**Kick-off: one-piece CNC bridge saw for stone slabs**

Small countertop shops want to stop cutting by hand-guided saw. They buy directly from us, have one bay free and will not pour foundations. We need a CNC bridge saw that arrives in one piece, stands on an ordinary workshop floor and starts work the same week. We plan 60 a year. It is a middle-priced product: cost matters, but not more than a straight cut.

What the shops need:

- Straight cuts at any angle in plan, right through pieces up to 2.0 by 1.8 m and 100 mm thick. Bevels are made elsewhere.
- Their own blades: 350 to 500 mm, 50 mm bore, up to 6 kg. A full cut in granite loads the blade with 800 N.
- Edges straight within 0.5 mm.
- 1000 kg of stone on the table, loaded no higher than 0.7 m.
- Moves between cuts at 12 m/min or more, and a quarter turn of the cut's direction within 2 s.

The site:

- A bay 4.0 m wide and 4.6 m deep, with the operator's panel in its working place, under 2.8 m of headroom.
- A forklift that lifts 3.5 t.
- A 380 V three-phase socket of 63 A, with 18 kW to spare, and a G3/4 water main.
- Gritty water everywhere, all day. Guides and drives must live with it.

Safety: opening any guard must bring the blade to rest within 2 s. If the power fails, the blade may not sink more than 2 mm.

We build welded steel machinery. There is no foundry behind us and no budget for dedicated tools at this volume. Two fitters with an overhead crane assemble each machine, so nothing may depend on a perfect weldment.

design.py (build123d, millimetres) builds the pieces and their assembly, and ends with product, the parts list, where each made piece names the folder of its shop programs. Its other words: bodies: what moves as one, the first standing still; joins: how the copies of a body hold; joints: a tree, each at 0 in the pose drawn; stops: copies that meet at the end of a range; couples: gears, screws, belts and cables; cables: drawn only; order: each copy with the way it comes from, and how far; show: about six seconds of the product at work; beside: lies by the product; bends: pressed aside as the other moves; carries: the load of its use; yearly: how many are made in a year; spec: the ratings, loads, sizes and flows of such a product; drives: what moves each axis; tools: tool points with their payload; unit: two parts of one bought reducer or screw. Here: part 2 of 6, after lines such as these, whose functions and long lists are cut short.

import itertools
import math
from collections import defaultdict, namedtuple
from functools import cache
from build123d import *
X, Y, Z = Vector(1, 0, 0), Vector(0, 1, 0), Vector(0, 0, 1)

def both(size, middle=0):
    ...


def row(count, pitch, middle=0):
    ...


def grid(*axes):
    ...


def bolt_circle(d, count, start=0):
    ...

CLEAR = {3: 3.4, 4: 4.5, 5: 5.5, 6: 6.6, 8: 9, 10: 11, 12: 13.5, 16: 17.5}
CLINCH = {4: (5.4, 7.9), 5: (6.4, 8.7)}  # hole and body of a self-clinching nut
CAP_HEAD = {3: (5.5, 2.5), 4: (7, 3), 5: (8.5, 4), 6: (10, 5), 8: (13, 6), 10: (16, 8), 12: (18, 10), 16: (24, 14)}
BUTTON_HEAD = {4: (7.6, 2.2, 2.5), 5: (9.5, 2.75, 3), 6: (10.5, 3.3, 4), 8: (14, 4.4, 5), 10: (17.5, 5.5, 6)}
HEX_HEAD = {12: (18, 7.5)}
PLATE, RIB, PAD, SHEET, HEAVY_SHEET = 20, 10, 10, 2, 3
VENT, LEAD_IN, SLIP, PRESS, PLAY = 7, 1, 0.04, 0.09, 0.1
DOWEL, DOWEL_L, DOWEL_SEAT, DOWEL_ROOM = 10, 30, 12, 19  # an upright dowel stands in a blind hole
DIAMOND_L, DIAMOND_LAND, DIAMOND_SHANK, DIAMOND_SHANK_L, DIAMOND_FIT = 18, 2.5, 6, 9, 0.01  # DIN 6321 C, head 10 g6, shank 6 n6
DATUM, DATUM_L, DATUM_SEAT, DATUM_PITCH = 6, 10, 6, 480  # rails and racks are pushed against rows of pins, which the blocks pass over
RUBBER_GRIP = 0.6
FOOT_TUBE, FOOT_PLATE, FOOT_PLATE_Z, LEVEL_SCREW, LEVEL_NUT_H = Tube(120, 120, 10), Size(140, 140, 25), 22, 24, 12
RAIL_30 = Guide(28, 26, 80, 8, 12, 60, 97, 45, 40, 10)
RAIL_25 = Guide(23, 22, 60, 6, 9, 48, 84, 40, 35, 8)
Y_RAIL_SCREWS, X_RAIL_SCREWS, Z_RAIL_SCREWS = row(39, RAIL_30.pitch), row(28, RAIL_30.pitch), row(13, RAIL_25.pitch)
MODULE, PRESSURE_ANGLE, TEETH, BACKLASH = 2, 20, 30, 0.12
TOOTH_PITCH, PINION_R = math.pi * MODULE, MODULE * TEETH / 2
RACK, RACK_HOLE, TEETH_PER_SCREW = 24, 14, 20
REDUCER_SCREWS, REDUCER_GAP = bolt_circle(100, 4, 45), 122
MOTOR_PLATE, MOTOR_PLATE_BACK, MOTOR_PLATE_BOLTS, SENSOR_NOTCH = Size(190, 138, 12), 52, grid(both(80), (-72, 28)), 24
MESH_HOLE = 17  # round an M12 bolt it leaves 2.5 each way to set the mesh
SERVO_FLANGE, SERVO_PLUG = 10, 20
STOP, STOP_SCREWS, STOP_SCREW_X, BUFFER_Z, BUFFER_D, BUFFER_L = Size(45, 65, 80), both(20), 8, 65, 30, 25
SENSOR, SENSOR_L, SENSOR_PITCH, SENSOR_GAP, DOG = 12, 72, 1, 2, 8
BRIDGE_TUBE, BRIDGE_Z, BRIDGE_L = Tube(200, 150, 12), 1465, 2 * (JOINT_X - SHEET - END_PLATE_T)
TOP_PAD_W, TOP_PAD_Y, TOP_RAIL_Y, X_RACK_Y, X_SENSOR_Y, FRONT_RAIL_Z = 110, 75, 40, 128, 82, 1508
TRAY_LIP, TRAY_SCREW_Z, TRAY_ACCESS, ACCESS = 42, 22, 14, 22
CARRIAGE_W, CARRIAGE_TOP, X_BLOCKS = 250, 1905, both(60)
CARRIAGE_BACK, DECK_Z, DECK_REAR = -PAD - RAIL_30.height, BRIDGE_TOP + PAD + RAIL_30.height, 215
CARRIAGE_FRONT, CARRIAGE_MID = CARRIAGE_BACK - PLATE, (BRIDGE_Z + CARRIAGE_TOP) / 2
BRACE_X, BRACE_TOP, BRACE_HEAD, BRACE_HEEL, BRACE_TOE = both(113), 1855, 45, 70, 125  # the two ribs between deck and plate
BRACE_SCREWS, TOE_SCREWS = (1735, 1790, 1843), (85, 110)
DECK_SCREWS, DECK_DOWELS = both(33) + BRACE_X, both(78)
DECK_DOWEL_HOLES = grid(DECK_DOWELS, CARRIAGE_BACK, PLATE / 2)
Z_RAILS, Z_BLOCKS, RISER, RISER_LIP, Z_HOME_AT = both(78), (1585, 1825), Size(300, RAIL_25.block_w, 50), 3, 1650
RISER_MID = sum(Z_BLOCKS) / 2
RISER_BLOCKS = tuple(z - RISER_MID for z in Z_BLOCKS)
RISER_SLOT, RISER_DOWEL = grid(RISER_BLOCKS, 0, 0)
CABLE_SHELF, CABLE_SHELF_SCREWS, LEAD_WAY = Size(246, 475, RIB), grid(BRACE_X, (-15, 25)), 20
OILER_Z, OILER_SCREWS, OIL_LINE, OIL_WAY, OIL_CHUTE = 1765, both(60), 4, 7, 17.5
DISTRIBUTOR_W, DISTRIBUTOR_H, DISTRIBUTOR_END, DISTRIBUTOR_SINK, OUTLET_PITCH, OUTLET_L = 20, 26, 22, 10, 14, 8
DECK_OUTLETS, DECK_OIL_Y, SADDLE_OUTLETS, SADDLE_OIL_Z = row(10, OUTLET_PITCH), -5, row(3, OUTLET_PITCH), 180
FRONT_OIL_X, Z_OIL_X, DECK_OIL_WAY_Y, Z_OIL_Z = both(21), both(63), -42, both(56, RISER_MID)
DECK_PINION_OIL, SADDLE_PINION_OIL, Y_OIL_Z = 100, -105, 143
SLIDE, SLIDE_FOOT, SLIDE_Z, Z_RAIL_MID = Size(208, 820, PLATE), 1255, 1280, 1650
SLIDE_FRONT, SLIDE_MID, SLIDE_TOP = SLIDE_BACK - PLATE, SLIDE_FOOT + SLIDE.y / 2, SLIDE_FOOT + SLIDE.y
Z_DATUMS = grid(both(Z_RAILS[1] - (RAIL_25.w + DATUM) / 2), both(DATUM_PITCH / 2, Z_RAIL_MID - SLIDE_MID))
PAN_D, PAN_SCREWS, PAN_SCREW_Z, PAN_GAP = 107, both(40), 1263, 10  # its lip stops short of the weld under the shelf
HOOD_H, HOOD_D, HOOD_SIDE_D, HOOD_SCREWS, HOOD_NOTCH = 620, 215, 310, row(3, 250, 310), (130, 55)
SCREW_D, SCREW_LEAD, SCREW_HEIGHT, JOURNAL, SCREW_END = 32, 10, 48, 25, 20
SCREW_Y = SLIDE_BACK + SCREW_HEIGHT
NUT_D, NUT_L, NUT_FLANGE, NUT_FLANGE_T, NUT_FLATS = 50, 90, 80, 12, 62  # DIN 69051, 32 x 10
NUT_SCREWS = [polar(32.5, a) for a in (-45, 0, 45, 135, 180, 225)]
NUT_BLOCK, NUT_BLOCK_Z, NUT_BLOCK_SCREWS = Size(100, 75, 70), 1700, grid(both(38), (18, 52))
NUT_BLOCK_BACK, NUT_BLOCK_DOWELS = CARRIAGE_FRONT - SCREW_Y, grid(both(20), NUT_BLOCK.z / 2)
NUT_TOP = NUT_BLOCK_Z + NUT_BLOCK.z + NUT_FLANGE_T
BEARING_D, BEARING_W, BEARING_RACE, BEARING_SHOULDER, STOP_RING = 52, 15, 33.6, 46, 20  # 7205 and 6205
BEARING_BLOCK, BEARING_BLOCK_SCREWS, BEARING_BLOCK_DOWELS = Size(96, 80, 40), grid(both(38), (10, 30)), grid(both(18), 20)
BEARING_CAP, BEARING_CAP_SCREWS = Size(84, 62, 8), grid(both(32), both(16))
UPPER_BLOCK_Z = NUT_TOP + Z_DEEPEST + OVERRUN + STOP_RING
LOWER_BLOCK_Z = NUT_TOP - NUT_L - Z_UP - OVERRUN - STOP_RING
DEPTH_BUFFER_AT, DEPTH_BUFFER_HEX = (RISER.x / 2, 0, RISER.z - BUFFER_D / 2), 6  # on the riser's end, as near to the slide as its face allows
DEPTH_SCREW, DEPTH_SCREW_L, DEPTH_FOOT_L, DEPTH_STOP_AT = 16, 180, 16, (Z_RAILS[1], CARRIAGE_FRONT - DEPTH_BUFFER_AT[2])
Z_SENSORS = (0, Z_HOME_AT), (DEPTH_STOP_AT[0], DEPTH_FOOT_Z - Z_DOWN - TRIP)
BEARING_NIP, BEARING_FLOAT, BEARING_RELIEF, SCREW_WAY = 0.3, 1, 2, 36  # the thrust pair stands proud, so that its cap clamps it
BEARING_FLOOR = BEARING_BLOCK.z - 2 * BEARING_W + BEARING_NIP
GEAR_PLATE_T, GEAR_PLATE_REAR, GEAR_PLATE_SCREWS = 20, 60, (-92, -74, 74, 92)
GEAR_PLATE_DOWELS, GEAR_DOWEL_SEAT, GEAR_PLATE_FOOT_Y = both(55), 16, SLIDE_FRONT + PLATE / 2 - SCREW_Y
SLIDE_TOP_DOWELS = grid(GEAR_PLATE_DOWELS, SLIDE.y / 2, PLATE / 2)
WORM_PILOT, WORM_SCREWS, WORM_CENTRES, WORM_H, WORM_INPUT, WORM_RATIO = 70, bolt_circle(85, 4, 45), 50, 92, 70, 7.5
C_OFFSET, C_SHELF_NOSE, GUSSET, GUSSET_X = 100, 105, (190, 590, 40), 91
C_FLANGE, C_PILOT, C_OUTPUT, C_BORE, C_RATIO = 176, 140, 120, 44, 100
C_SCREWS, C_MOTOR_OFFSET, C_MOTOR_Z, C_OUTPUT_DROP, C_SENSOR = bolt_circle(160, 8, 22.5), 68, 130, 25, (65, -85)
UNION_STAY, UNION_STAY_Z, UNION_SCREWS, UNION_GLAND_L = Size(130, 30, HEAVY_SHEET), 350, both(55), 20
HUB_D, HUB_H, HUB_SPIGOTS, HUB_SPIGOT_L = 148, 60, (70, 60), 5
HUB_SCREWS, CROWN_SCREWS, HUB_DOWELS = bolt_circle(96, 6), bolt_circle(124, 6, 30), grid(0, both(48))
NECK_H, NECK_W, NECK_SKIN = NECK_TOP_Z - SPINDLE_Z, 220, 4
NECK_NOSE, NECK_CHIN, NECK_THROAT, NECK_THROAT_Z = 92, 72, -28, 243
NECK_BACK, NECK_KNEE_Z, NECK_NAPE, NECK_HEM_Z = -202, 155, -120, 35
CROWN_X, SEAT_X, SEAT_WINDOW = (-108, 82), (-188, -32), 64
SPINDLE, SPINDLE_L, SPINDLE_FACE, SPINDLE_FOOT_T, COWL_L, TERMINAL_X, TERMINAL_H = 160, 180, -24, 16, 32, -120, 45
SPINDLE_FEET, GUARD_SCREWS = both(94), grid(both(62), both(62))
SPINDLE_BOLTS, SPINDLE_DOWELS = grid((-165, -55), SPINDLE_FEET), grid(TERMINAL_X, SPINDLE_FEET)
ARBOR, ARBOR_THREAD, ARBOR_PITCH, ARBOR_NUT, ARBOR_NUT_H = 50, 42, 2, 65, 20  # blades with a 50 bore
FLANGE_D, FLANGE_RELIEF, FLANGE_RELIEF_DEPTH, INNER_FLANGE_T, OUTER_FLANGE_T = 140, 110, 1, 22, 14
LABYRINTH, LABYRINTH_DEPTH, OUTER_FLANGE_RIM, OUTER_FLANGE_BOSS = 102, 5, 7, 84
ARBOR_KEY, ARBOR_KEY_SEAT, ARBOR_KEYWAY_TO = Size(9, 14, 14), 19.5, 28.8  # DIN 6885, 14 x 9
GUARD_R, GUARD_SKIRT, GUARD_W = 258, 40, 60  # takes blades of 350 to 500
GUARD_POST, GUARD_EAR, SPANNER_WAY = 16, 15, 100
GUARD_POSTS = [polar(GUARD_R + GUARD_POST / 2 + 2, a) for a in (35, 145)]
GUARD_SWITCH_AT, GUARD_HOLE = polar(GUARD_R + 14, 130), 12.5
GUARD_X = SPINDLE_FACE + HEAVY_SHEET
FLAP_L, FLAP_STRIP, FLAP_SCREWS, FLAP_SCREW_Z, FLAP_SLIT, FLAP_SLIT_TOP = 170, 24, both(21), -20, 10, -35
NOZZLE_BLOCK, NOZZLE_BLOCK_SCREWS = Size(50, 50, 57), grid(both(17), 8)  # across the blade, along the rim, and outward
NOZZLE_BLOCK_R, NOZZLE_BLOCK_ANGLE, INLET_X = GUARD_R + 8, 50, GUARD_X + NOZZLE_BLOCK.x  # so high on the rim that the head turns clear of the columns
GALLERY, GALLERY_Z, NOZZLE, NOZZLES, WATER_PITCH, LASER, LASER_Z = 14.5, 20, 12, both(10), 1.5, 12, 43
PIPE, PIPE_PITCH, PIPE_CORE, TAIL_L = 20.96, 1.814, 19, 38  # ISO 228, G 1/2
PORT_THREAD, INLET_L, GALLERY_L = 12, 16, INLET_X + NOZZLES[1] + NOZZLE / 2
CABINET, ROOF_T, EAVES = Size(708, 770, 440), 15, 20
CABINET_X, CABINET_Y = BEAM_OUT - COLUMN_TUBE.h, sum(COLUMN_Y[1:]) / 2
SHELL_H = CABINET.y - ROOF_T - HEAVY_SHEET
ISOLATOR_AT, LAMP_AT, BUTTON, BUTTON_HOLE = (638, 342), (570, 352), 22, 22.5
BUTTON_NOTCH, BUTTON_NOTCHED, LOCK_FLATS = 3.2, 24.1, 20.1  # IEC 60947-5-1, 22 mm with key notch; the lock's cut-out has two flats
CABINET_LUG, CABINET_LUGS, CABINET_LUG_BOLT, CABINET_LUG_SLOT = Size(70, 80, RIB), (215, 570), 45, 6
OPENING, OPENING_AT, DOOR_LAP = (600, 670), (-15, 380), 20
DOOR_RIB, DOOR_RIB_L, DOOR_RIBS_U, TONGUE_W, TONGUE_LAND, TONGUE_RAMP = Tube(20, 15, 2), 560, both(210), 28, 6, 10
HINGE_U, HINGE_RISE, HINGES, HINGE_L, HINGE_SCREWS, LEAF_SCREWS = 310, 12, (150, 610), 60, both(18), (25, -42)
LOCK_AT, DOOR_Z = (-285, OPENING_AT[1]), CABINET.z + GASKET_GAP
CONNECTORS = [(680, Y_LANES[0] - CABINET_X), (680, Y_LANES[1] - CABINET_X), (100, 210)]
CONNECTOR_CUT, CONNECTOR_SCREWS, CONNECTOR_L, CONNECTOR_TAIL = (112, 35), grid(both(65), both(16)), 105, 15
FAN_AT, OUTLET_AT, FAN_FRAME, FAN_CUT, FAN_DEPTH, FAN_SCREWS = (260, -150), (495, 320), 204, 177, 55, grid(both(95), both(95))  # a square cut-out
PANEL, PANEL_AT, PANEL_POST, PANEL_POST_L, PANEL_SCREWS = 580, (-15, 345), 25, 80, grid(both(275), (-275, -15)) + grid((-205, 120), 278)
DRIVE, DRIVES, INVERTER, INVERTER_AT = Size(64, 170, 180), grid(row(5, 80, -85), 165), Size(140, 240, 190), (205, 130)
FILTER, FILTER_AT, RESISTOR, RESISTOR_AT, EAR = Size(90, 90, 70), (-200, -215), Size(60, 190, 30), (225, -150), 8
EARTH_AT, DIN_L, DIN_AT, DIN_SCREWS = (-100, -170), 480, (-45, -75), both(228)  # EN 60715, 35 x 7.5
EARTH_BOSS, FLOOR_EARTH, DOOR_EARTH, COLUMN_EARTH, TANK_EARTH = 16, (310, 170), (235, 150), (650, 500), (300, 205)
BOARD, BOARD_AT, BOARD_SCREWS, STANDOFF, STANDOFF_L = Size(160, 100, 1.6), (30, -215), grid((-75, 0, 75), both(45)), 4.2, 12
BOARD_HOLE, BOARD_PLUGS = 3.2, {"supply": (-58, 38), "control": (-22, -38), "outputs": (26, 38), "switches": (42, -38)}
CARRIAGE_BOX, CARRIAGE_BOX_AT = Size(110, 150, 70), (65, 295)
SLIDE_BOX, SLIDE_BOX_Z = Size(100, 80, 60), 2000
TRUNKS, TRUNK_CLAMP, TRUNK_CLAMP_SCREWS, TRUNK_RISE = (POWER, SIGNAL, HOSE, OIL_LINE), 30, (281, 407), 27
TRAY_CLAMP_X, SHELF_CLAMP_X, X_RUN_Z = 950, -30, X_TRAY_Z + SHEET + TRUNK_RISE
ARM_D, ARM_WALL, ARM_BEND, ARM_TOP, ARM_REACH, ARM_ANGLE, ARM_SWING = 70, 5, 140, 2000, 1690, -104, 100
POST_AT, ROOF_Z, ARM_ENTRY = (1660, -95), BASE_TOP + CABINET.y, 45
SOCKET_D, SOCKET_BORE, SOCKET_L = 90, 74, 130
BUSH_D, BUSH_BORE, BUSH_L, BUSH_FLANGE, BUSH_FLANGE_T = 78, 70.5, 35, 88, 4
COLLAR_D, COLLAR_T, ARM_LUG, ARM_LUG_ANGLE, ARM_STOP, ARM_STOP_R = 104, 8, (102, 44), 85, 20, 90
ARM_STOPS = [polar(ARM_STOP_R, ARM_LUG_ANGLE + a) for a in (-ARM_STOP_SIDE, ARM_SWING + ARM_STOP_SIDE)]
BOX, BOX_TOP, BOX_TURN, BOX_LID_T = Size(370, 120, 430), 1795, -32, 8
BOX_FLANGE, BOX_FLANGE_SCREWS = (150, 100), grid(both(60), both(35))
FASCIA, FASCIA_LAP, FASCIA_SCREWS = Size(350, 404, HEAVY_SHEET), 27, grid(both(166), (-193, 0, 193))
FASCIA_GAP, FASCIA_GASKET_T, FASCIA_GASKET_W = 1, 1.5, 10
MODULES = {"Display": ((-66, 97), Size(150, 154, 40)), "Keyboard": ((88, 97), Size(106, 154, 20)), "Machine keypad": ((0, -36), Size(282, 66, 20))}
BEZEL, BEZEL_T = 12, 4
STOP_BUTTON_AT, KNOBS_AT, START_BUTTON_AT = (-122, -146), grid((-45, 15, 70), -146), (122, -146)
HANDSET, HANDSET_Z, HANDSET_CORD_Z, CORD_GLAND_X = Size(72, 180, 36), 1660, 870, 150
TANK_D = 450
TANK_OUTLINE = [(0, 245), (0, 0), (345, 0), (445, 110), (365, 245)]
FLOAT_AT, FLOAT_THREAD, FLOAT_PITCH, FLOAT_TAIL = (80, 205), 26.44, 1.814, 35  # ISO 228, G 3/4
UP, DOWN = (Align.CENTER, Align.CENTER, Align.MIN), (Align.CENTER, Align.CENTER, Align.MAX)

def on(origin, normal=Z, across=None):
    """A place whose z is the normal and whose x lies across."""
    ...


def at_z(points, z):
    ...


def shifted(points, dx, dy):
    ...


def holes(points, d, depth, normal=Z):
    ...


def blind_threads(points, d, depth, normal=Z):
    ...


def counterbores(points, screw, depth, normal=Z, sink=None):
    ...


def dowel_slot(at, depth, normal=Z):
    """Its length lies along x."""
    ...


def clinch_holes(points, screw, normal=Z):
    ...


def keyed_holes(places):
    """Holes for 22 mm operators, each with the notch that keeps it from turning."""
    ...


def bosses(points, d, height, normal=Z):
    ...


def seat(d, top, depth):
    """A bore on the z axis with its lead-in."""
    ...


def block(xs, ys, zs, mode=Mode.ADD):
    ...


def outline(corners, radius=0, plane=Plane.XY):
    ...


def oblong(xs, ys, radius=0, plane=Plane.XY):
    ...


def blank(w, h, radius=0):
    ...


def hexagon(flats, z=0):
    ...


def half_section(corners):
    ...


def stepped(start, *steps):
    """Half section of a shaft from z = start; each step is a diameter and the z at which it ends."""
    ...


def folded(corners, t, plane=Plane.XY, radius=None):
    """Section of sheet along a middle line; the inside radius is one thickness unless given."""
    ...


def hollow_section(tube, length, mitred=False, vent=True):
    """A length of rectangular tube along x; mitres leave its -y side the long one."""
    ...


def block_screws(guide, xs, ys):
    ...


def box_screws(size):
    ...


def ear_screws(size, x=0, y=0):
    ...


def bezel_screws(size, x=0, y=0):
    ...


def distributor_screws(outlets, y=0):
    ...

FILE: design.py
# Carriage
def make_carriage_deck():
    """Its front edge is ground square to its faces."""
    pinion_y = X_RACK_Y + PINION_R
    with BuildPart() as deck:
        extrude(oblong(both(CARRIAGE_W / 2), (CARRIAGE_BACK, DECK_REAR)), PLATE)
        holes([(0, pinion_y, PLATE)], REDUCER_GAP, PLATE)
        block(both(REDUCER_GAP / 2), (pinion_y, DECK_REAR), (0, PLATE), Mode.SUBTRACT)
        holes(at_z(shifted(MOTOR_PLATE_BOLTS, 0, pinion_y), PLATE), MESH_HOLE, PLATE)
        counterbores(at_z(block_screws(RAIL_30, X_BLOCKS, TOP_RAIL_Y), PLATE), RAIL_30.screw, PLATE)
        holes([(0, X_SENSOR_Y, PLATE)], SENSOR, PLATE)
        blind_threads(grid(DECK_SCREWS, CARRIAGE_BACK, PLATE / 2), 10, 24, -Y)
        holes(DECK_DOWEL_HOLES, DOWEL, DOWEL_SEAT, -Y)
        holes(grid(BRACE_X, TOE_SCREWS, PLATE), 10, PLATE)
        holes(at_z(distributor_screws(DECK_OUTLETS, DECK_OIL_Y), PLATE), 6, PLATE)
        holes(grid(FRONT_OIL_X + Z_OIL_X, DECK_OIL_WAY_Y, PLATE) + [(DECK_PINION_OIL, pinion_y, PLATE)], OIL_WAY, PLATE)
        holes([(0, TOP_RAIL_Y, PLATE)], OIL_CHUTE, PLATE)
    return deck.part


def carriage_dowels():
    """Round holes and slots: deck and nut housing have one of each, the risers two holes."""
    left, right = zip(grid(DECK_DOWELS, DECK_Z + PLATE / 2), shifted(NUT_BLOCK_DOWELS, 0, NUT_BLOCK_Z))
    return shifted([*left, *grid(Z_RAILS, Z_BLOCKS)], 0, -CARRIAGE_MID), shifted(right, 0, -CARRIAGE_MID)


def make_carriage_plate():
    """Its back is at z = 0; heights count from its middle."""
    round_holes, slots = carriage_dowels()
    with BuildPart() as plate:
        Box(CARRIAGE_W, CARRIAGE_TOP - BRIDGE_Z, PLATE, align=UP)
        holes(at_z(round_holes, PLATE), DOWEL, PLATE)
        for at in at_z(slots, PLATE):
            dowel_slot(at, PLATE)
        with Locations((0, -CARRIAGE_MID)):
            counterbores(at_z(block_screws(RAIL_30, X_BLOCKS, FRONT_RAIL_Z), PLATE), RAIL_30.screw, PLATE)
            counterbores(grid(DECK_SCREWS, DECK_Z + PLATE / 2, PLATE), 10, PLATE)
            counterbores(grid(BRACE_X, BRACE_SCREWS, PLATE), 8, PLATE)
            counterbores(at_z(block_screws(RAIL_25, Z_RAILS, Z_BLOCKS), 0), RAIL_25.screw, PLATE, -Z)
            counterbores(at_z(shifted(NUT_BLOCK_SCREWS, 0, NUT_BLOCK_Z), 0), 10, PLATE, -Z)
            holes(at_z(Z_SENSORS, PLATE), SENSOR, PLATE)
            holes(grid(Z_OIL_X, Z_OIL_Z, PLATE) + [(0, NUT_TOP - NUT_FLANGE_T / 2, PLATE)], OIL_WAY, PLATE)
            blind_threads([(CARRIAGE_W / 2, OILER_Z + z, PLATE / 2) for z in OILER_SCREWS], 6, 10, X)
    return plate.part


def make_carriage_rib():
    """Stands on the deck at y = 0 and backs the plate up to the upper Z blocks; both of those edges are ground."""
    foot = DECK_Z + PLATE
    with BuildPart() as rib:
        extrude(outline([(CARRIAGE_BACK, 0), (BRACE_TOE, 0), (BRACE_TOE, PLATE), (BRACE_HEEL, PLATE), (BRACE_HEAD, BRACE_TOP - foot), (CARRIAGE_BACK, BRACE_TOP - foot)]), PLATE)
        blind_threads([(CARRIAGE_BACK, z - foot, PLATE / 2) for z in BRACE_SCREWS], 8, 16, -X)
        blind_threads([(y, BRACE_TOP - foot, PLATE / 2) for _, y in CABLE_SHELF_SCREWS[:2]], 8, 13, Y)
        holes(grid(TOE_SCREWS, PLATE, PLATE / 2), CLEAR[10], PLATE, Y)
        holes([(DECK_OIL_Y, DISTRIBUTOR_H / 2, PLATE)], OIL_WAY, PLATE)
    return rib.part


def make_riser():
    """Carries both blocks of one Z rail, in line against its lip."""
    side = RISER.y / 2
    with BuildPart() as riser:
        Box(*RISER, align=UP)
        block(both(RISER.x / 2), (side, side + RISER_LIP), (0, RISER.z + RISER_LIP))
        holes(at_z(block_screws(RAIL_25, RISER_BLOCKS, 0), RISER.z), CLEAR[RAIL_25.screw], RISER.z)
        holes([(z - RISER_MID, Z_RAILS[1] - Z_OIL_X[1], RISER.z) for z in Z_OIL_Z], OIL_WAY, RISER.z)
        holes([RISER_DOWEL], DOWEL, DOWEL_SEAT, -Z)
        dowel_slot(RISER_SLOT, DOWEL_SEAT, -Z)
        blind_threads([DEPTH_BUFFER_AT], 8, 22, X)
    return riser.part


def make_nut_housing():
    with BuildPart() as housing:
        extrude(oblong(both(NUT_BLOCK.x / 2), (NUT_BLOCK_BACK - NUT_BLOCK.y, NUT_BLOCK_BACK)), NUT_BLOCK.z)
        seat(NUT_D, NUT_BLOCK.z, NUT_BLOCK.z)
        blind_threads(at_z(NUT_SCREWS, NUT_BLOCK.z), 8, 16)
        blind_threads([(x, NUT_BLOCK_BACK, z) for x, z in NUT_BLOCK_SCREWS], 10, 19, Y)
        holes([(x, NUT_BLOCK_BACK, z) for x, z in NUT_BLOCK_DOWELS], DOWEL, DOWEL_SEAT, Y)
    return housing.part


def make_cable_shelf():
    with BuildPart() as shelf:
        extrude(oblong(both(CABLE_SHELF.x / 2), (CARRIAGE_BACK, CARRIAGE_BACK + CABLE_SHELF.y), 5), CABLE_SHELF.z)
        holes(at_z(CABLE_SHELF_SCREWS, CABLE_SHELF.z), CLEAR[8], CABLE_SHELF.z)
        holes(at_z(shifted(box_screws(CARRIAGE_BOX), *CARRIAGE_BOX_AT), CABLE_SHELF.z), 6, CABLE_SHELF.z)
        holes(grid(SHELF_CLAMP_X, TRUNK_CLAMP_SCREWS, CABLE_SHELF.z), CLEAR[5], CABLE_SHELF.z)
        holes([(0, X_SENSOR_Y, CABLE_SHELF.z)], LEAD_WAY, CABLE_SHELF.z)
    return shelf.part


# Slide
def at_supports(points):
    """Where holes of the two bearing blocks lie on the slide."""
    return [(x, z + way * dz - SLIDE_MID) for z, way in ((UPPER_BLOCK_Z, 1), (LOWER_BLOCK_Z, -1)) for x, dz in points]


def make_slide_plate():
    """The rails lie on its back, at z = 0; its top edge is ground square for the gearbox plate."""
    fixings = shifted(box_screws(SLIDE_BOX), 0, SLIDE_BOX_Z) + grid(UNION_SCREWS, SLIDE_Z + PLATE + UNION_STAY_Z) + grid(PAN_SCREWS, PAN_SCREW_Z)
    with BuildPart() as plate:
        Box(*SLIDE, align=UP)
        holes(at_z(shifted(grid(Z_RAILS, Z_RAIL_SCREWS), 0, Z_RAIL_MID - SLIDE_MID), PLATE), RAIL_25.screw, PLATE)
        holes(at_z(Z_DATUMS, 0), DATUM, DATUM_SEAT, -Z)
        holes(at_z(at_supports(BEARING_BLOCK_SCREWS), PLATE), CLEAR[8], PLATE)
        holes(at_z(at_supports(BEARING_BLOCK_DOWELS), PLATE), DOWEL, PLATE)
        holes(at_z(shifted(fixings, 0, -SLIDE_MID), PLATE), 6, PLATE)
        blind_threads(grid(GEAR_PLATE_SCREWS, SLIDE.y / 2, PLATE / 2), 10, 18, Y)
        holes(SLIDE_TOP_DOWELS, DOWEL, GEAR_DOWEL_SEAT, Y)
        for way in (-1, 1):
            blind_threads([(way * SLIDE.x / 2, SLIDE_Z + z - SLIDE_MID, PLATE / 2) for z in HOOD_SCREWS], 6, 12, X * way)
    return plate.part


def make_reducer_shelf():
    with BuildPart() as shelf:
        extrude(oblong(both(SLIDE.x / 2), (-C_SHELF_NOSE, C_OFFSET)), PLATE)
        seat(C_PILOT, PLATE, PLATE)
        counterbores(at_z(C_SCREWS, 0), 8, PLATE, -Z)
        holes([(*C_SENSOR, PLATE)], SENSOR, PLATE)
    return shelf.part


def make_slide_gusset():
    """Runs up past the upper Z blocks, and makes a channel of the slide."""
    run, rise, head = GUSSET
    with BuildPart() as gusset:
        extrude(outline([(RIB, 0), (run, 0), (run, PLATE), (head, rise), (0, rise), (0, RIB)]), RIB)
    return gusset.part


def make_splash_pan():
    """Closes the Z rails and the ball screw from below."""
    half, floor = SHEET / 2, SLIDE_FOOT - SLIDE_Z - 1.5 * SHEET
    with BuildPart() as pan:
        extrude(folded([(-half, -PAN_GAP), (-half, floor), (PAN_D, floor)], SHEET, Plane.YZ), SLIDE.x / 2 + SHEET, both=True)
        holes(grid(PAN_SCREWS, 0, PAN_SCREW_Z - SLIDE_Z), CLEAR[6], SHEET, Y)
    return pan.part


def make_bearing_block():
    with BuildPart() as support:
        extrude(oblong(both(BEARING_BLOCK.x / 2), (-SCREW_HEIGHT, BEARING_BLOCK.y - SCREW_HEIGHT)), BEARING_BLOCK.z)
        seat(BEARING_D, BEARING_BLOCK.z, BEARING_BLOCK.z - BEARING_FLOOR)
        holes([(0, 0, BEARING_FLOOR)], BEARING_SHOULDER, BEARING_RELIEF)
        holes([(0, 0, BEARING_FLOOR)], SCREW_WAY, BEARING_FLOOR)
        blind_threads(at_z(BEARING_CAP_SCREWS, BEARING_BLOCK.z), 6, 14)
        blind_threads([(x, -SCREW_HEIGHT, z) for x, z in BEARING_BLOCK_SCREWS], 8, 17, -Y)
        holes([(x, -SCREW_HEIGHT, z) for x, z in BEARING_BLOCK_DOWELS], DOWEL, DOWEL_SEAT, -Y)
    return support.part


def make_bearing_spacer():
    """Leaves the tail bearing room to float as the screw warms."""
    with BuildPart() as spacer:
        Cylinder(BEARING_D / 2 - PLAY, BEARING_W - BEARING_FLOAT, align=UP)
        Hole(BEARING_SHOULDER / 2)
    return spacer.part


def make_bearing_cap():
    with BuildPart() as cap:
        extrude(blank(BEARING_CAP.x, BEARING_CAP.y, 6), BEARING_CAP.z)
        holes([(0, 0, BEARING_CAP.z)], BEARING_SHOULDER, BEARING_CAP.z)
        holes(at_z(BEARING_CAP_SCREWS, BEARING_CAP.z), CLEAR[6], BEARING_CAP.z)
    return cap.part


def make_gearbox_plate():
    with BuildPart() as plate:
        extrude(oblong(both(SLIDE.x / 2), (SLIDE_FRONT - SCREW_Y, GEAR_PLATE_REAR)), GEAR_PLATE_T)
        seat(WORM_PILOT, GEAR_PLATE_T, GEAR_PLATE_T)
        holes(at_z(WORM_SCREWS, GEAR_PLATE_T), CLEAR[8], GEAR_PLATE_T)
        holes(grid(GEAR_PLATE_SCREWS, GEAR_PLATE_FOOT_Y, GEAR_PLATE_T), CLEAR[10], GEAR_PLATE_T)
        holes(grid(GEAR_PLATE_DOWELS, GEAR_PLATE_FOOT_Y, GEAR_PLATE_T), DOWEL, GEAR_PLATE_T)
        holes(at_z(shifted([DEPTH_STOP_AT], 0, -SCREW_Y), GEAR_PLATE_T), DEPTH_SCREW, GEAR_PLATE_T)
    return plate.part


def make_slide_cover():
    half = SHEET / 2
    with BuildPart() as cover:
        extrude(folded([(half, 0), (half, HOOD_H - half), (HOOD_D - 1, HOOD_H - half)], SHEET, Plane.YZ), SLIDE.x / 2, both=True)
        notch = oblong(both(HOOD_NOTCH[0] / 2), both(HOOD_NOTCH[1], HOOD_D), 8, Plane.XY.offset(HOOD_H))
        extrude(notch, -SHEET, mode=Mode.SUBTRACT)
    return cover.part


def make_slide_cover_side():
    with BuildPart() as side:
        extrude(oblong((0, HOOD_SIDE_D), (0, HOOD_H), 2 * SHEET), SHEET)
        holes(grid(HOOD_D + PLATE / 2, HOOD_SCREWS, SHEET), CLEAR[6], SHEET)
    return side.part


# Head
def make_head_hub():
    lower, upper = ((d - SLIP) / 2 for d in HUB_SPIGOTS)
    rim, bore, top = HUB_D / 2, C_BORE / 2, HUB_H + HUB_SPIGOT_L
    with BuildPart() as hub:
        revolve(half_section([(bore, LEAD_IN - HUB_SPIGOT_L), (bore + LEAD_IN, -HUB_SPIGOT_L), (lower - LEAD_IN, -HUB_SPIGOT_L), (lower, LEAD_IN - HUB_SPIGOT_L),
                              (lower, 0), (rim - LEAD_IN, 0), (rim, LEAD_IN), (rim, HUB_H - LEAD_IN), (rim - LEAD_IN, HUB_H), (upper, HUB_H),
                              (upper, top - LEAD_IN), (upper - LEAD_IN, top), (bore + LEAD_IN, top), (bore, top - LEAD_IN)]))
        counterbores(at_z(HUB_SCREWS, 0), 10, HUB_H, -Z, sink=15)
        blind_threads(at_z(CROWN_SCREWS, 0), 10, 18, -Z)
        holes([(*HUB_DOWELS[0], 0)], DOWEL, DOWEL_ROOM, -Z)
        holes([(*HUB_DOWELS[1], HUB_H)], DIAMOND_SHANK, DOWEL_SEAT)
    return hub.part


def make_gooseneck_cheek():
    with BuildPart() as cheek:
        extrude(outline([(NECK_BACK, NECK_HEM_Z), (NECK_THROAT, NECK_HEM_Z), (NECK_THROAT, NECK_THROAT_Z), (NECK_CHIN, NECK_THROAT_Z),
                         (NECK_NOSE, NECK_H), (NECK_NAPE, NECK_H), (NECK_BACK, NECK_KNEE_Z)], 10), RIB)
    return cheek.part


def make_gooseneck_crown():
    with BuildPart() as crown:
        extrude(oblong(CROWN_X, both(NECK_W / 2)), PLATE)
        seat(HUB_SPIGOTS[0], PLATE, PLATE)
        holes(at_z(CROWN_SCREWS, PLATE), CLEAR[10], PLATE)
        holes(at_z([HUB_DOWELS[0], C_SENSOR], PLATE), DOWEL, DOWEL_SEAT)
    return crown.part


def make_gooseneck_seat():
    with BuildPart() as plate:
        extrude(oblong(SEAT_X, both(NECK_W / 2)), PLATE)
        holes(at_z(SPINDLE_BOLTS, PLATE), 10, PLATE)
        holes([(TERMINAL_X, 0, PLATE)], SEAT_WINDOW, PLATE)
        holes([(x, y, PLATE) for x, y in CROWN_SCREWS if x < SEAT_X[1]], ACCESS, PLATE)
        holes(at_z(SPINDLE_DOWELS, PLATE), DOWEL, PLATE)
    return plate.part


def make_gooseneck_back():
    inset = 1.5 * NECK_SKIN
    with BuildPart() as back:
        middle_line = [(NECK_BACK + inset, SPINDLE / 2 + NECK_SKIN), (NECK_BACK + inset, NECK_KNEE_Z), (NECK_NAPE + inset, NECK_H - SHEET)]
        extrude(folded(middle_line, NECK_SKIN, Plane.XZ), NECK_W / 2, both=True)
    return back.part


def make_inner_flange():
    """The blade lies at z = 0; the recess behind closes the spindle's labyrinth."""
    bore, rim, floor = ARBOR / 2, FLANGE_D / 2, INNER_FLANGE_T - LABYRINTH_DEPTH
    with BuildPart() as flange:
        revolve(half_section([(bore, FLANGE_RELIEF_DEPTH), (FLANGE_RELIEF / 2, FLANGE_RELIEF_DEPTH), (FLANGE_RELIEF / 2, 0), (rim - LEAD_IN, 0), (rim, LEAD_IN),
                              (rim, INNER_FLANGE_T - LEAD_IN), (rim - LEAD_IN, INNER_FLANGE_T), (LABYRINTH / 2, INNER_FLANGE_T), (LABYRINTH / 2, floor),
                              (bore + LEAD_IN, floor), (bore, floor - LEAD_IN)]))
        block((0, ARBOR_KEYWAY_TO), both(ARBOR_KEY.y / 2), (0, INNER_FLANGE_T), Mode.SUBTRACT)
    return flange.part


def make_outer_flange():
    bore, rim = ARBOR / 2, FLANGE_D / 2
    with BuildPart() as flange:
        revolve(half_section([(bore, FLANGE_RELIEF_DEPTH + LEAD_IN), (bore + LEAD_IN, FLANGE_RELIEF_DEPTH), (FLANGE_RELIEF / 2, FLANGE_RELIEF_DEPTH), (FLANGE_RELIEF / 2, 0),
                              (rim - LEAD_IN, 0), (rim, LEAD_IN), (rim, OUTER_FLANGE_RIM), (OUTER_FLANGE_BOSS / 2, OUTER_FLANGE_T), (bore, OUTER_FLANGE_T)]))
    return flange.part


def make_arbor_nut():
    """Left-hand thread: it tightens against the blade's rotation."""
    with BuildPart() as nut:
        extrude(hexagon(ARBOR_NUT), ARBOR_NUT_H)
        holes([(0, 0, ARBOR_NUT_H)], ARBOR_THREAD, ARBOR_NUT_H)
    return nut.part


def guard_wall():
    with BuildSketch() as wall:
        Circle(GUARD_R)
        split(bisect_by=Plane.XZ, keep=Keep.BOTTOM)
        Rectangle(2 * GUARD_R, GUARD_SKIRT, align=(Align.CENTER, Align.MAX))
        with Locations(*GUARD_POSTS, GUARD_SWITCH_AT):
            Circle(GUARD_EAR)
    return wall.sketch


def make_guard_back():
    with BuildPart() as back:
        extrude(guard_wall(), HEAVY_SHEET)
        extrude(blank(SPINDLE, SPINDLE, 15), HEAVY_SHEET)
        holes([(0, 0, HEAVY_SHEET)], FLANGE_D + 2 * SHEET, HEAVY_SHEET)
        holes(at_z(GUARD_SCREWS, HEAVY_SHEET), CLEAR[8], HEAVY_SHEET)
        holes([(*GUARD_SWITCH_AT, HEAVY_SHEET)], GUARD_HOLE, HEAVY_SHEET)
        with PolarLocations(0, 1, NOZZLE_BLOCK_ANGLE):  # the ear for the nozzle block
            block((GUARD_R - RIB, NOZZLE_BLOCK_R + NOZZLE_BLOCK.z), both(NOZZLE_BLOCK.y / 2), (0, HEAVY_SHEET))
            holes([(NOZZLE_BLOCK_R + z, y, HEAVY_SHEET) for y, z in NOZZLE_BLOCK_SCREWS], CLEAR[5], HEAVY_SHEET)
    return back.part


def make_guard_rim():
    middle = GUARD_R - HEAVY_SHEET / 2
    with BuildPart() as rim:
        with BuildSketch():
            with BuildLine():
                Line((middle, -GUARD_SKIRT), (middle, 0))
                CenterArc((0, 0), middle, 0, 180)
                Line((-middle, 0), (-middle, -GUARD_SKIRT))
            trace(line_width=HEAVY_SHEET)
        extrude(amount=GUARD_W, dir=Z)
        clinch_holes([(-GUARD_R, FLAP_SCREW_Z, GUARD_W / 2 + x) for x in FLAP_SCREWS], 5, -X)
        with PolarLocations(0, 1, NOZZLE_BLOCK_ANGLE):
            holes([(GUARD_R, 0, x - GUARD_X) for x in NOZZLES], GUARD_HOLE, 2 * HEAVY_SHEET, X)
    return rim.part


def make_guard_post():
    with BuildPart() as post:
        Cylinder(GUARD_POST / 2, GUARD_W, align=UP)
        blind_threads([(0, 0, GUARD_W)], 8, 18)
    return post.part


def make_guard_lid():
    with BuildPart() as lid:
        extrude(guard_wall(), HEAVY_SHEET)
        holes(at_z(GUARD_POSTS, HEAVY_SHEET), CLEAR[8], HEAVY_SHEET)
        with BuildSketch():  # the notch for the spanner
            SlotCenterPoint((0, -GUARD_SKIRT), (0, 0), SPANNER_WAY)
        extrude(amount=HEAVY_SHEET, mode=Mode.SUBTRACT)
    return lid.part


def make_splash_flap():
    """Slit in the blade's plane, so that a thick slab folds it in on both sides of the blade."""
    slit = both(FLAP_SLIT / 2, -GUARD_X - GUARD_W / 2)
    with BuildPart() as flap:
        extrude(oblong(both(GUARD_W / 2 + HEAVY_SHEET), (FLAP_STRIP / 2 - FLAP_L, FLAP_STRIP / 2), 4), HEAVY_SHEET)
        extrude(oblong(slit, (-FLAP_L, FLAP_SLIT_TOP), 4), HEAVY_SHEET, mode=Mode.SUBTRACT)
        holes(grid(FLAP_SCREWS, 0, HEAVY_SHEET), CLEAR[5], HEAVY_SHEET)
    return flap.part


def make_flap_strip():
    with BuildPart() as strip:
        extrude(blank(GUARD_W, FLAP_STRIP, 3), SHEET)
        holes(grid(FLAP_SCREWS, 0, SHEET), CLEAR[5], SHEET)
    return strip.part


def make_nozzle_block():
    """Parts the water between the two sides of the blade, and holds the line laser in the blade's plane, x = 0."""
    inlet, outlets = [(INLET_X, 0, GALLERY_Z)], grid(NOZZLES, 0, 0)
    with BuildPart() as manifold:
        extrude(oblong((GUARD_X, INLET_X), both(NOZZLE_BLOCK.y / 2)), NOZZLE_BLOCK.z)
        for d, depth in ((PIPE, PORT_THREAD), (PIPE_CORE, INLET_L), (GALLERY, GALLERY_L)):
            holes(inlet, d, depth, X)
        holes(outlets, NOZZLE, PORT_THREAD, -Z)
        holes(outlets, NOZZLE - WATER_PITCH, GALLERY_Z, -Z)
        holes([(0, NOZZLE_BLOCK.y / 2, LASER_Z)], LASER, NOZZLE_BLOCK.y, Y)
        holes([(0, 0, NOZZLE_BLOCK.z)], 6, NOZZLE_BLOCK.z - LASER_Z)
        holes([(INLET_X, y, z) for y, z in NOZZLE_BLOCK_SCREWS], CLEAR[5], NOZZLE_BLOCK.x, X)
    return manifold.part


# Cabinet
def rear_wall_screws():
    return [p for at in CONNECTORS for p in shifted(CONNECTOR_SCREWS, *at)] + shifted(FAN_SCREWS, *OUTLET_AT)


def make_cabinet_shell():
    """Back and both side walls: x across, y up, z out from the back wall."""
    t, side, depth = HEAVY_SHEET, CABINET.x / 2, CABINET.z - HEAVY_SHEET
    with BuildPart() as shell:
        middle_line = [(t / 2 - side, depth), (t / 2 - side, t / 2), (side - t / 2, t / 2), (side - t / 2, depth)]
        extrude(folded(middle_line, t, Plane.XZ.offset(-t)), SHELL_H, dir=Y)
        keyed_holes([on((-side, *at), -X, -Y) for at in (ISOLATOR_AT, LAMP_AT)])
        for (v, w), (high, wide) in [(at, CONNECTOR_CUT) for at in CONNECTORS] + [(OUTLET_AT, (FAN_CUT, FAN_CUT))]:
            extrude(oblong(both(high / 2, v), both(wide / 2, w), 2, Plane.YZ.offset(side)), -t, mode=Mode.SUBTRACT)
        clinch_holes([(side, *p) for p in rear_wall_screws()], 4, X)
    return shell.part


def make_cabinet_floor():
    with BuildPart() as floor:
        extrude(oblong((0, CABINET.z), both(CABINET.x / 2), HEAVY_SHEET), HEAVY_SHEET)
        extrude(oblong(*(both(FAN_CUT / 2, middle) for middle in FAN_AT), 2), HEAVY_SHEET, mode=Mode.SUBTRACT)
        clinch_holes(at_z(shifted(FAN_SCREWS, *FAN_AT), HEAVY_SHEET), 4)
    return floor.part


def make_cabinet_roof():
    post = (POST_AT[0] - CABINET_X, POST_AT[1] - CABINET_Y)
    with BuildPart() as roof:
        extrude(oblong((0, CABINET.z + EAVES), both(CABINET.x / 2), HEAVY_SHEET), ROOF_T)
        holes([(*post, ROOF_T)], SOCKET_D + 0.4, ROOF_T)
        holes(at_z(shifted(ARM_STOPS, *post), ROOF_T), ARM_STOP + 0.4, ROOF_T)
    return roof.part


def door_outline(lap, radius):
    return oblong(both(OPENING[0] / 2 + lap, OPENING_AT[0]), both(OPENING[1] / 2 + lap, OPENING_AT[1]), radius)


def hinge_screws(leaf):
    return [(HINGE_U + LEAF_SCREWS[leaf], v + dv) for v, dv in grid(HINGES, HINGE_SCREWS)]


def make_door_frame():
    with BuildPart() as frame:
        extrude(oblong(both(CABINET.x / 2), (HEAVY_SHEET, HEAVY_SHEET + SHELL_H)), HEAVY_SHEET)
        extrude(door_outline(0, 8), HEAVY_SHEET, mode=Mode.SUBTRACT)
        clinch_holes(at_z(hinge_screws(0), HEAVY_SHEET), 5)
        holes([(HINGE_U + LEAF_SCREWS[0], HINGES[1], HEAVY_SHEET)], CLEAR[10], HEAVY_SHEET)
    return frame.part


def make_cabinet_door():
    with BuildPart() as door:
        extrude(door_outline(DOOR_LAP, 10), HEAVY_SHEET)
        clinch_holes(at_z(hinge_screws(1), HEAVY_SHEET), 5)
        with BuildSketch(), Locations(LOCK_AT):
            Circle(BUTTON_HOLE / 2)
            Rectangle(LOCK_FLATS, BUTTON_HOLE, mode=Mode.INTERSECT)
        extrude(amount=HEAVY_SHEET, mode=Mode.SUBTRACT)
    return door.part


def make_door_rib():
    """Four of them frame the door's inside, so that one lock draws its corners onto the seal."""
    with BuildPart() as rib:
        hollow_section(DOOR_RIB, DOOR_RIB_L, vent=False)
    return rib.part


def make_cabinet_lug():
    """Stands out from a side wall, and lies on a column's outer face."""
    with BuildPart() as lug:
        with BuildSketch():
            RectangleRounded(CABINET_LUG.x, CABINET_LUG.y, 3, align=(Align.MIN, Align.CENTER))
            with Locations((CABINET_LUG_BOLT, 0)):
                SlotCenterToCenter(CABINET_LUG_SLOT, CLEAR[12], mode=Mode.SUBTRACT)
        extrude(amount=CABINET_LUG.z)
    return lug.part


def make_panel_post():
    with BuildPart() as post:
        Cylinder(PANEL_POST / 2, PANEL_POST_L, align=UP)
        blind_threads([(0, 0, PANEL_POST_L)], 8, 16)
    return post.part


def make_earth_boss():
    with BuildPart() as boss:
        Cylinder(EARTH_BOSS / 2, EARTH_BOSS, align=UP)
        blind_threads([(0, 0, EARTH_BOSS)], 5, 10)
    return boss.part


def device_screws():
    devices = [(DRIVE, at) for at in DRIVES] + [(INVERTER, INVERTER_AT), (FILTER, FILTER_AT), (RESISTOR, RESISTOR_AT)]
    return [p for size, at in devices for p in ear_screws(size, *at)]


def panel_nuts():
    return device_screws() + [EARTH_AT] + shifted(grid(DIN_SCREWS, 0), *DIN_AT)


def make_mounting_panel():
    with BuildPart() as panel:
        extrude(blank(PANEL, PANEL, 5), HEAVY_SHEET)
        holes(at_z(PANEL_SCREWS, HEAVY_SHEET), CLEAR[8], HEAVY_SHEET)
        clinch_holes(at_z(panel_nuts(), HEAVY_SHEET), 5)
        holes(at_z(shifted(BOARD_SCREWS, *BOARD_AT), HEAVY_SHEET), STANDOFF, HEAVY_SHEET)
    return panel.part

def make_interface_board():
    with BuildPart() as board:
        Box(*BOARD, align=UP)
        holes(at_z(BOARD_SCREWS, BOARD.z), BOARD_HOLE, BOARD.z)
    return board.part


# Swing arm and control box
def make_arm_socket():
    with BuildPart() as socket:
        Cylinder(SOCKET_D / 2, SOCKET_L)
        holes([(0, 0, SOCKET_L / 2)], SOCKET_BORE, SOCKET_L)
        seat(BUSH_D, SOCKET_L / 2, BUSH_L + LEAD_IN)
        mirror(about=Plane.XY, mode=Mode.INTERSECT)
        holes([(SOCKET_D / 2, 0, 0)], 8, SOCKET_D / 2, X)
    return socket.part


def make_arm_bush():
    bore, outside = BUSH_BORE / 2, (BUSH_D + PRESS) / 2
    with BuildPart() as bush:
        revolve(half_section([(bore, -BUSH_L), (outside - LEAD_IN, -BUSH_L), (outside, 2 * LEAD_IN - BUSH_L), (outside, 0), (BUSH_FLANGE / 2, 0),
                              (BUSH_FLANGE / 2, BUSH_FLANGE_T), (bore + LEAD_IN, BUSH_FLANGE_T), (bore, BUSH_FLANGE_T - LEAD_IN)]))
    return bush.part


ARM_FOOT_Z = ROOF_Z - SOCKET_L - BUSH_FLANGE_T
ARM_RISE, ARM_DROP = ARM_TOP - ARM_FOOT_Z, ARM_TOP - BOX_TOP + ARM_ENTRY


def make_swing_arm():
    with BuildPart() as arm:
        with BuildLine() as centre_line:
            FilletPolyline((0, 0, 0), (0, 0, ARM_RISE), (ARM_REACH, 0, ARM_RISE), (ARM_REACH, 0, ARM_RISE - ARM_DROP), radius=ARM_BEND)
        with BuildSketch():
            Circle(ARM_D / 2)
            Circle(ARM_D / 2 - ARM_WALL, mode=Mode.SUBTRACT)
        sweep(path=centre_line.wire())
    return arm.part


def make_arm_collar():
    """Carries the arm on its bush; the lug ends the swing at two pins in the roof."""
    with BuildPart() as collar:
        with BuildSketch():
            Circle(COLLAR_D / 2)
            RectangleRounded(*ARM_LUG, 6, align=(Align.MIN, Align.CENTER))
            Circle(ARM_D / 2 + 0.2, mode=Mode.SUBTRACT)
        extrude(amount=COLLAR_T)
    return collar.part


def make_arm_stop():
    with BuildPart() as pin:
        Cylinder(ARM_STOP / 2, ROOF_T + BUSH_FLANGE_T + COLLAR_T, align=UP)
    return pin.part


def make_arm_flange():
    with BuildPart() as flange:
        extrude(blank(*BOX_FLANGE, 10), COLLAR_T)
        holes([(0, 0, COLLAR_T)], ARM_D + 0.4, COLLAR_T)
        holes(at_z(BOX_FLANGE_SCREWS, COLLAR_T), CLEAR[8], COLLAR_T)
    return flange.part


def make_control_box_shell():
    side, back, front = (BOX.x - SHEET) / 2, (BOX.y - SHEET) / 2, HEAVY_SHEET - BOX.y / 2
    with BuildPart() as shell:
        extrude(folded([(-side, front), (-side, back), (side, back), (side, front)], SHEET), BOX.z - BOX_LID_T - HEAVY_SHEET, dir=Z)
    return shell.part


def make_control_box_top():
    with BuildPart() as top:
        extrude(blank(BOX.x, BOX.y, SHEET), BOX_LID_T)
        holes([(0, 0, BOX_LID_T)], ARM_D + 16, BOX_LID_T)
        holes(at_z(BOX_FLANGE_SCREWS, BOX_LID_T), 8, BOX_LID_T)
    return top.part


def make_control_box_floor():
    with BuildPart() as floor:
        extrude(blank(BOX.x, BOX.y, SHEET), HEAVY_SHEET)
        holes([(CORD_GLAND_X, 0, HEAVY_SHEET)], BUTTON_HOLE, HEAVY_SHEET)
    return floor.part


def make_control_box_front():
    with BuildPart() as front:
        extrude(oblong(both(BOX.x / 2), (HEAVY_SHEET - BOX.z / 2, BOX.z / 2 - BOX_LID_T)), HEAVY_SHEET)
        extrude(blank(FASCIA.x - 2 * FASCIA_LAP, FASCIA.y - 2 * FASCIA_LAP, 5), HEAVY_SHEET, mode=Mode.SUBTRACT)
        clinch_holes(at_z(FASCIA_SCREWS, HEAVY_SHEET), 5)
    return front.part


def make_fascia_gasket():
    """Lies inside the ring of screws, whose washers limit its squeeze to a third."""
    w, h = FASCIA.x - 2 * FASCIA_LAP, FASCIA.y - 2 * FASCIA_LAP
    with BuildPart() as gasket:
        extrude(blank(w + 2 * FASCIA_GASKET_W, h + 2 * FASCIA_GASKET_W, 10), FASCIA_GASKET_T)
        extrude(blank(w, h, 5), FASCIA_GASKET_T, mode=Mode.SUBTRACT)
    return gasket.part


def make_fascia():
    with BuildPart() as fascia:
        extrude(blank(FASCIA.x, FASCIA.y, 5), FASCIA.z)
        for (x, y), size in MODULES.values():
            extrude(oblong(both(size.x / 2 - BEZEL + 1, x), both(size.y / 2 - BEZEL + 1, y), 2), FASCIA.z, mode=Mode.SUBTRACT)
            clinch_holes(at_z(bezel_screws(size, x, y), FASCIA.z), 4)
        keyed_holes(at_z([STOP_BUTTON_AT, *KNOBS_AT, START_BUTTON_AT], FASCIA.z))
        holes(at_z(FASCIA_SCREWS, FASCIA.z), CLEAR[5], FASCIA.z)
    return fascia.part


def make_tank_shell():
    with BuildPart() as shell:
        extrude(folded(TANK_OUTLINE, SHEET), TANK_D, dir=Z)
    return shell.part


def make_tank_end():
    with BuildPart() as end:
        with BuildSketch():
            Polygon(*TANK_OUTLINE, align=None)
            offset(amount=SHEET / 2)
        extrude(amount=SHEET)
    return end.part


def make_tank_inlet_end():
    with BuildPart() as end:
        add(make_tank_end())
        holes([(*FLOAT_AT, SHEET)], math.ceil(FLOAT_THREAD), SHEET)
        holes([(*TANK_EARTH, SHEET)], CLEAR[5], SHEET)
    return end.part


# Standard parts
def shank(d, length):
    return [(0, -length), (d / 2 - 0.6, -length), (d / 2, 0.6 - length), (d / 2, 0)]


@cache
def cap_screw(d, length):
    head, key = CAP_HEAD[d]
    with BuildPart() as screw:
        revolve(half_section(shank(d, length) + [(head / 2, 0), (head / 2, d), (0, d)]))
        extrude(hexagon(key, d), -0.55 * d, mode=Mode.SUBTRACT)
    return screw.part


@cache
def button_screw(d, length):
    head, high, key = BUTTON_HEAD[d]
    with BuildPart() as screw:
        revolve(half_section(shank(d, length) + [(head / 2, 0), (head / 2, high / 4), (0.7 * key, high), (0, high)]))
        extrude(hexagon(key, high), -0.6 * high, mode=Mode.SUBTRACT)
    return screw.part


@cache
def hex_bolt(d, length):
    flats, high = HEX_HEAD[d]
    with BuildPart() as bolt:
        revolve(half_section(shank(d, length) + [(0, 0)]))
        extrude(hexagon(flats), high)
    return bolt.part


def make_flange_bolt():
    with BuildPart() as bolt:  # DIN 6921, M12 x 35
        revolve(half_section(shank(12, 35) + [(13, 0), (13, 2), (7, 4), (0, 4)]))
        extrude(hexagon(16), 11.5)
    return bolt.part


def make_depth_screw():
    with BuildPart() as screw:
        revolve(stepped(0, (BUFFER_D, DEPTH_FOOT_L), (DEPTH_SCREW, DEPTH_FOOT_L + DEPTH_SCREW_L)))
        extrude(hexagon(8, DEPTH_FOOT_L + DEPTH_SCREW_L), -8, mode=Mode.SUBTRACT)
    return screw.part


@cache
def set_screw(d, length):
    with BuildPart() as screw:
        revolve(half_section(shank(d, length) + [(0, 0)]))
        extrude(hexagon(d / 2), -d / 2, mode=Mode.SUBTRACT)
    return screw.part


def thin_nut(d, flats, high):
    with BuildPart() as nut:
        extrude(hexagon(flats), high)
        holes([(0, 0, high)], d, high)
    return nut.part


def clinch_nut(d):
    hole, body = CLINCH[d]
    with BuildPart() as nut:
        revolve(stepped(-0.9, (hole, 0), (body, 2)))
        Hole(d / 2)
    return nut.part


def make_stop_nut():
    with BuildPart() as nut:  # ISO 7040, M5
        extrude(hexagon(8), 4.7)
        bosses([(0, 0, 4.7)], 7, 1.5)
        Hole(5 / 2)
    return nut.part


def ring(bore, outside, high):
    with BuildPart() as body:
        Cylinder(outside / 2, high, align=UP)
        holes([(0, 0, high)], bore, high)
    return body.part


def dowel_pin(d, length):
    with BuildPart() as pin:
        Cylinder(d / 2, length, align=UP)
        chamfer(pin.edges().filter_by(GeomType.CIRCLE), d / 10)
    return pin.part


def make_diamond_pin():
    """Its shoulder is at z = 0; the head bears on two lands, toward +x and -x."""
    head, shank_r, land = (DOWEL - DIAMOND_FIT) / 2, (DIAMOND_SHANK + DIAMOND_FIT) / 2, DIAMOND_LAND / 2
    land_x = math.sqrt(head ** 2 - land ** 2)
    with BuildPart() as pin:
        revolve(half_section([(0, -DIAMOND_SHANK_L), (shank_r - LEAD_IN / 2, -DIAMOND_SHANK_L), (shank_r, LEAD_IN - DIAMOND_SHANK_L), (shank_r, 0), (head, 0),
                              (head, DIAMOND_L - 4 * LEAD_IN), (head - LEAD_IN, DIAMOND_L), (0, DIAMOND_L)]))
        for way in (-1, 1):
            flank = [(land_x, way * land), (DOWEL, way * land), (DOWEL, way * DOWEL)]
            extrude(outline([(0, way * (shank_r + LEAD_IN)), *flank, *[(-x, y) for x, y in flank[::-1]]]), DIAMOND_L, mode=Mode.SUBTRACT)
    return pin.part


def parallel_key(size):
    with BuildPart() as key:
        block((0, size.x), both(size.y / 2), (0, size.z))
    return key.part


def make_levelling_foot():
    with BuildPart() as foot:
        extrude(hexagon(115), 9)
        bosses([(0, 0, 9)], LEVEL_SCREW, 80)
    return foot.part


def make_buffer():
    with BuildPart() as buffer:
        revolve(stepped(-20, (8, 0), (BUFFER_D, BUFFER_L)))
    return buffer.part


def make_depth_buffer():
    """A hard pad, 15 thick, on a steel base with spanner flats."""
    with BuildPart() as buffer:
        revolve(stepped(-20, (8, DEPTH_BUFFER_HEX), (BUFFER_D, BUFFER_L)))
        extrude(hexagon(24), DEPTH_BUFFER_HEX)
    return buffer.part


def rubber_plug(d, length, bore=0):
    with BuildPart() as plug:
        revolve(stepped(-length, (d + RUBBER_GRIP, 0), (d + 6, 3)))
        if bore:
            holes([(0, 0, 3)], bore, length + 3)
    return plug.part


def make_proximity_switch():
    """Its sensing face is at z = 0."""
    with BuildPart() as switch:
        revolve(stepped(0, (SENSOR, SENSOR_L - 3), (8, SENSOR_L)))
    return switch.part


# Guides, racks and drives
def rail_section(guide, play=0):
    w, h = guide.w / 2 + play, guide.h
    half = [(w, 0), (w, h - 16), (w - 3, h - 13), (w - 3, h - 9), (w, h - 6), (w, h - 2), (w - 2, h + play)]
    return outline(half + [(-y, z) for y, z in half[::-1]], plane=Plane.YZ)


def guide_rail(guide, length, screws):
    with BuildPart() as rail:
        extrude(rail_section(guide), length / 2, both=True)
        counterbores(grid(screws, 0, guide.h), guide.screw, guide.h, sink=guide.sink)
    return rail.part


def guide_block(guide):
    with BuildPart() as carriage:
        block(both(guide.block_l / 2 - 13), both(guide.block_w / 2), (6, guide.height))
        block(both(guide.block_l / 2), both(guide.block_w / 2 - 1), (6, guide.height - 4))  # return caps with their wipers
        extrude(rail_section(guide, SLIP), guide.block_l, both=True, mode=Mode.SUBTRACT)
        holes(at_z(block_screws(guide, 0, 0), guide.height), guide.screw, guide.tap_depth + 2)
    return carriage.part


def gear_rack(screws):
    """Along x, teeth toward +y, the pitch line at y = 0."""
    teeth, lean = len(screws) * TEETH_PER_SCREW, math.tan(math.radians(PRESSURE_ANGLE))
    end, root = teeth * TOOTH_PITCH / 2, -1.25 * MODULE
    tooth = [(way * (TOOTH_PITCH / 4 - y * lean), y) for way, y in ((-1, root), (-1, MODULE), (1, MODULE), (1, root))]
    with BuildPart() as rack:
        edge = [p for x in row(teeth, TOOTH_PITCH) for p in shifted(tooth, x, 0)]
        extrude(outline([(-end, MODULE - RACK), (-end, root), *edge, (end, root), (end, MODULE - RACK)]), RACK)
        counterbores(grid(screws, -RACK_HOLE, RACK), 6, RACK)
    return rack.part


def rotor_section(servo, play=0):
    """Shaft, front bearing, magnets, rear bearing, and the hub of brake and encoder."""
    journal, magnets = servo.shaft + 6 + play, round(0.55 * servo.square) + 10 * play
    return stepped(-servo.shaft_l, (servo.shaft + play, 2 - play), (journal, 24 - play), (magnets, servo.length - 60 + play),
                   (journal, servo.length - 25 - play), (magnets - 10, servo.length - 15 + play))


def servo_screws(servo):
    return bolt_circle(servo.circle, 4, 45)


def servo_case(servo):
    """The flange is at z = 0, the power and encoder plugs on the +y side."""
    half, relief, cap = servo.square / 2, servo_screws(servo)[0][0] - servo.screw - 2, servo.length - 32
    with BuildPart() as case:
        extrude(blank(servo.square, servo.square, 6), cap)
        extrude(oblong(both(half - 4), both(half - 4), 12, Plane.XY.offset(cap)), servo.length - cap)
        with PolarLocations(0, 4):
            block((relief, half), (relief, half), (SERVO_FLANGE, servo.length), Mode.SUBTRACT)
        bosses([(0, 0, 0)], servo.spigot - SLIP, 3, -Z)
        bosses(grid(0, half - 4, servo.plugs), 24, SERVO_PLUG + 4, Y)
        holes(at_z(servo_screws(servo), SERVO_FLANGE), CLEAR[servo.screw], SERVO_FLANGE)
        revolve(rotor_section(servo, PLAY), mode=Mode.SUBTRACT)
    return case.part


def servo_rotor(servo):
    with BuildPart() as rotor:
        revolve(rotor_section(servo))
        block((0, servo.shaft / 2 + 2.5), both(3), (3 - servo.shaft_l, -8))  # its key, DIN 6885, 6 x 6
    return rotor.part
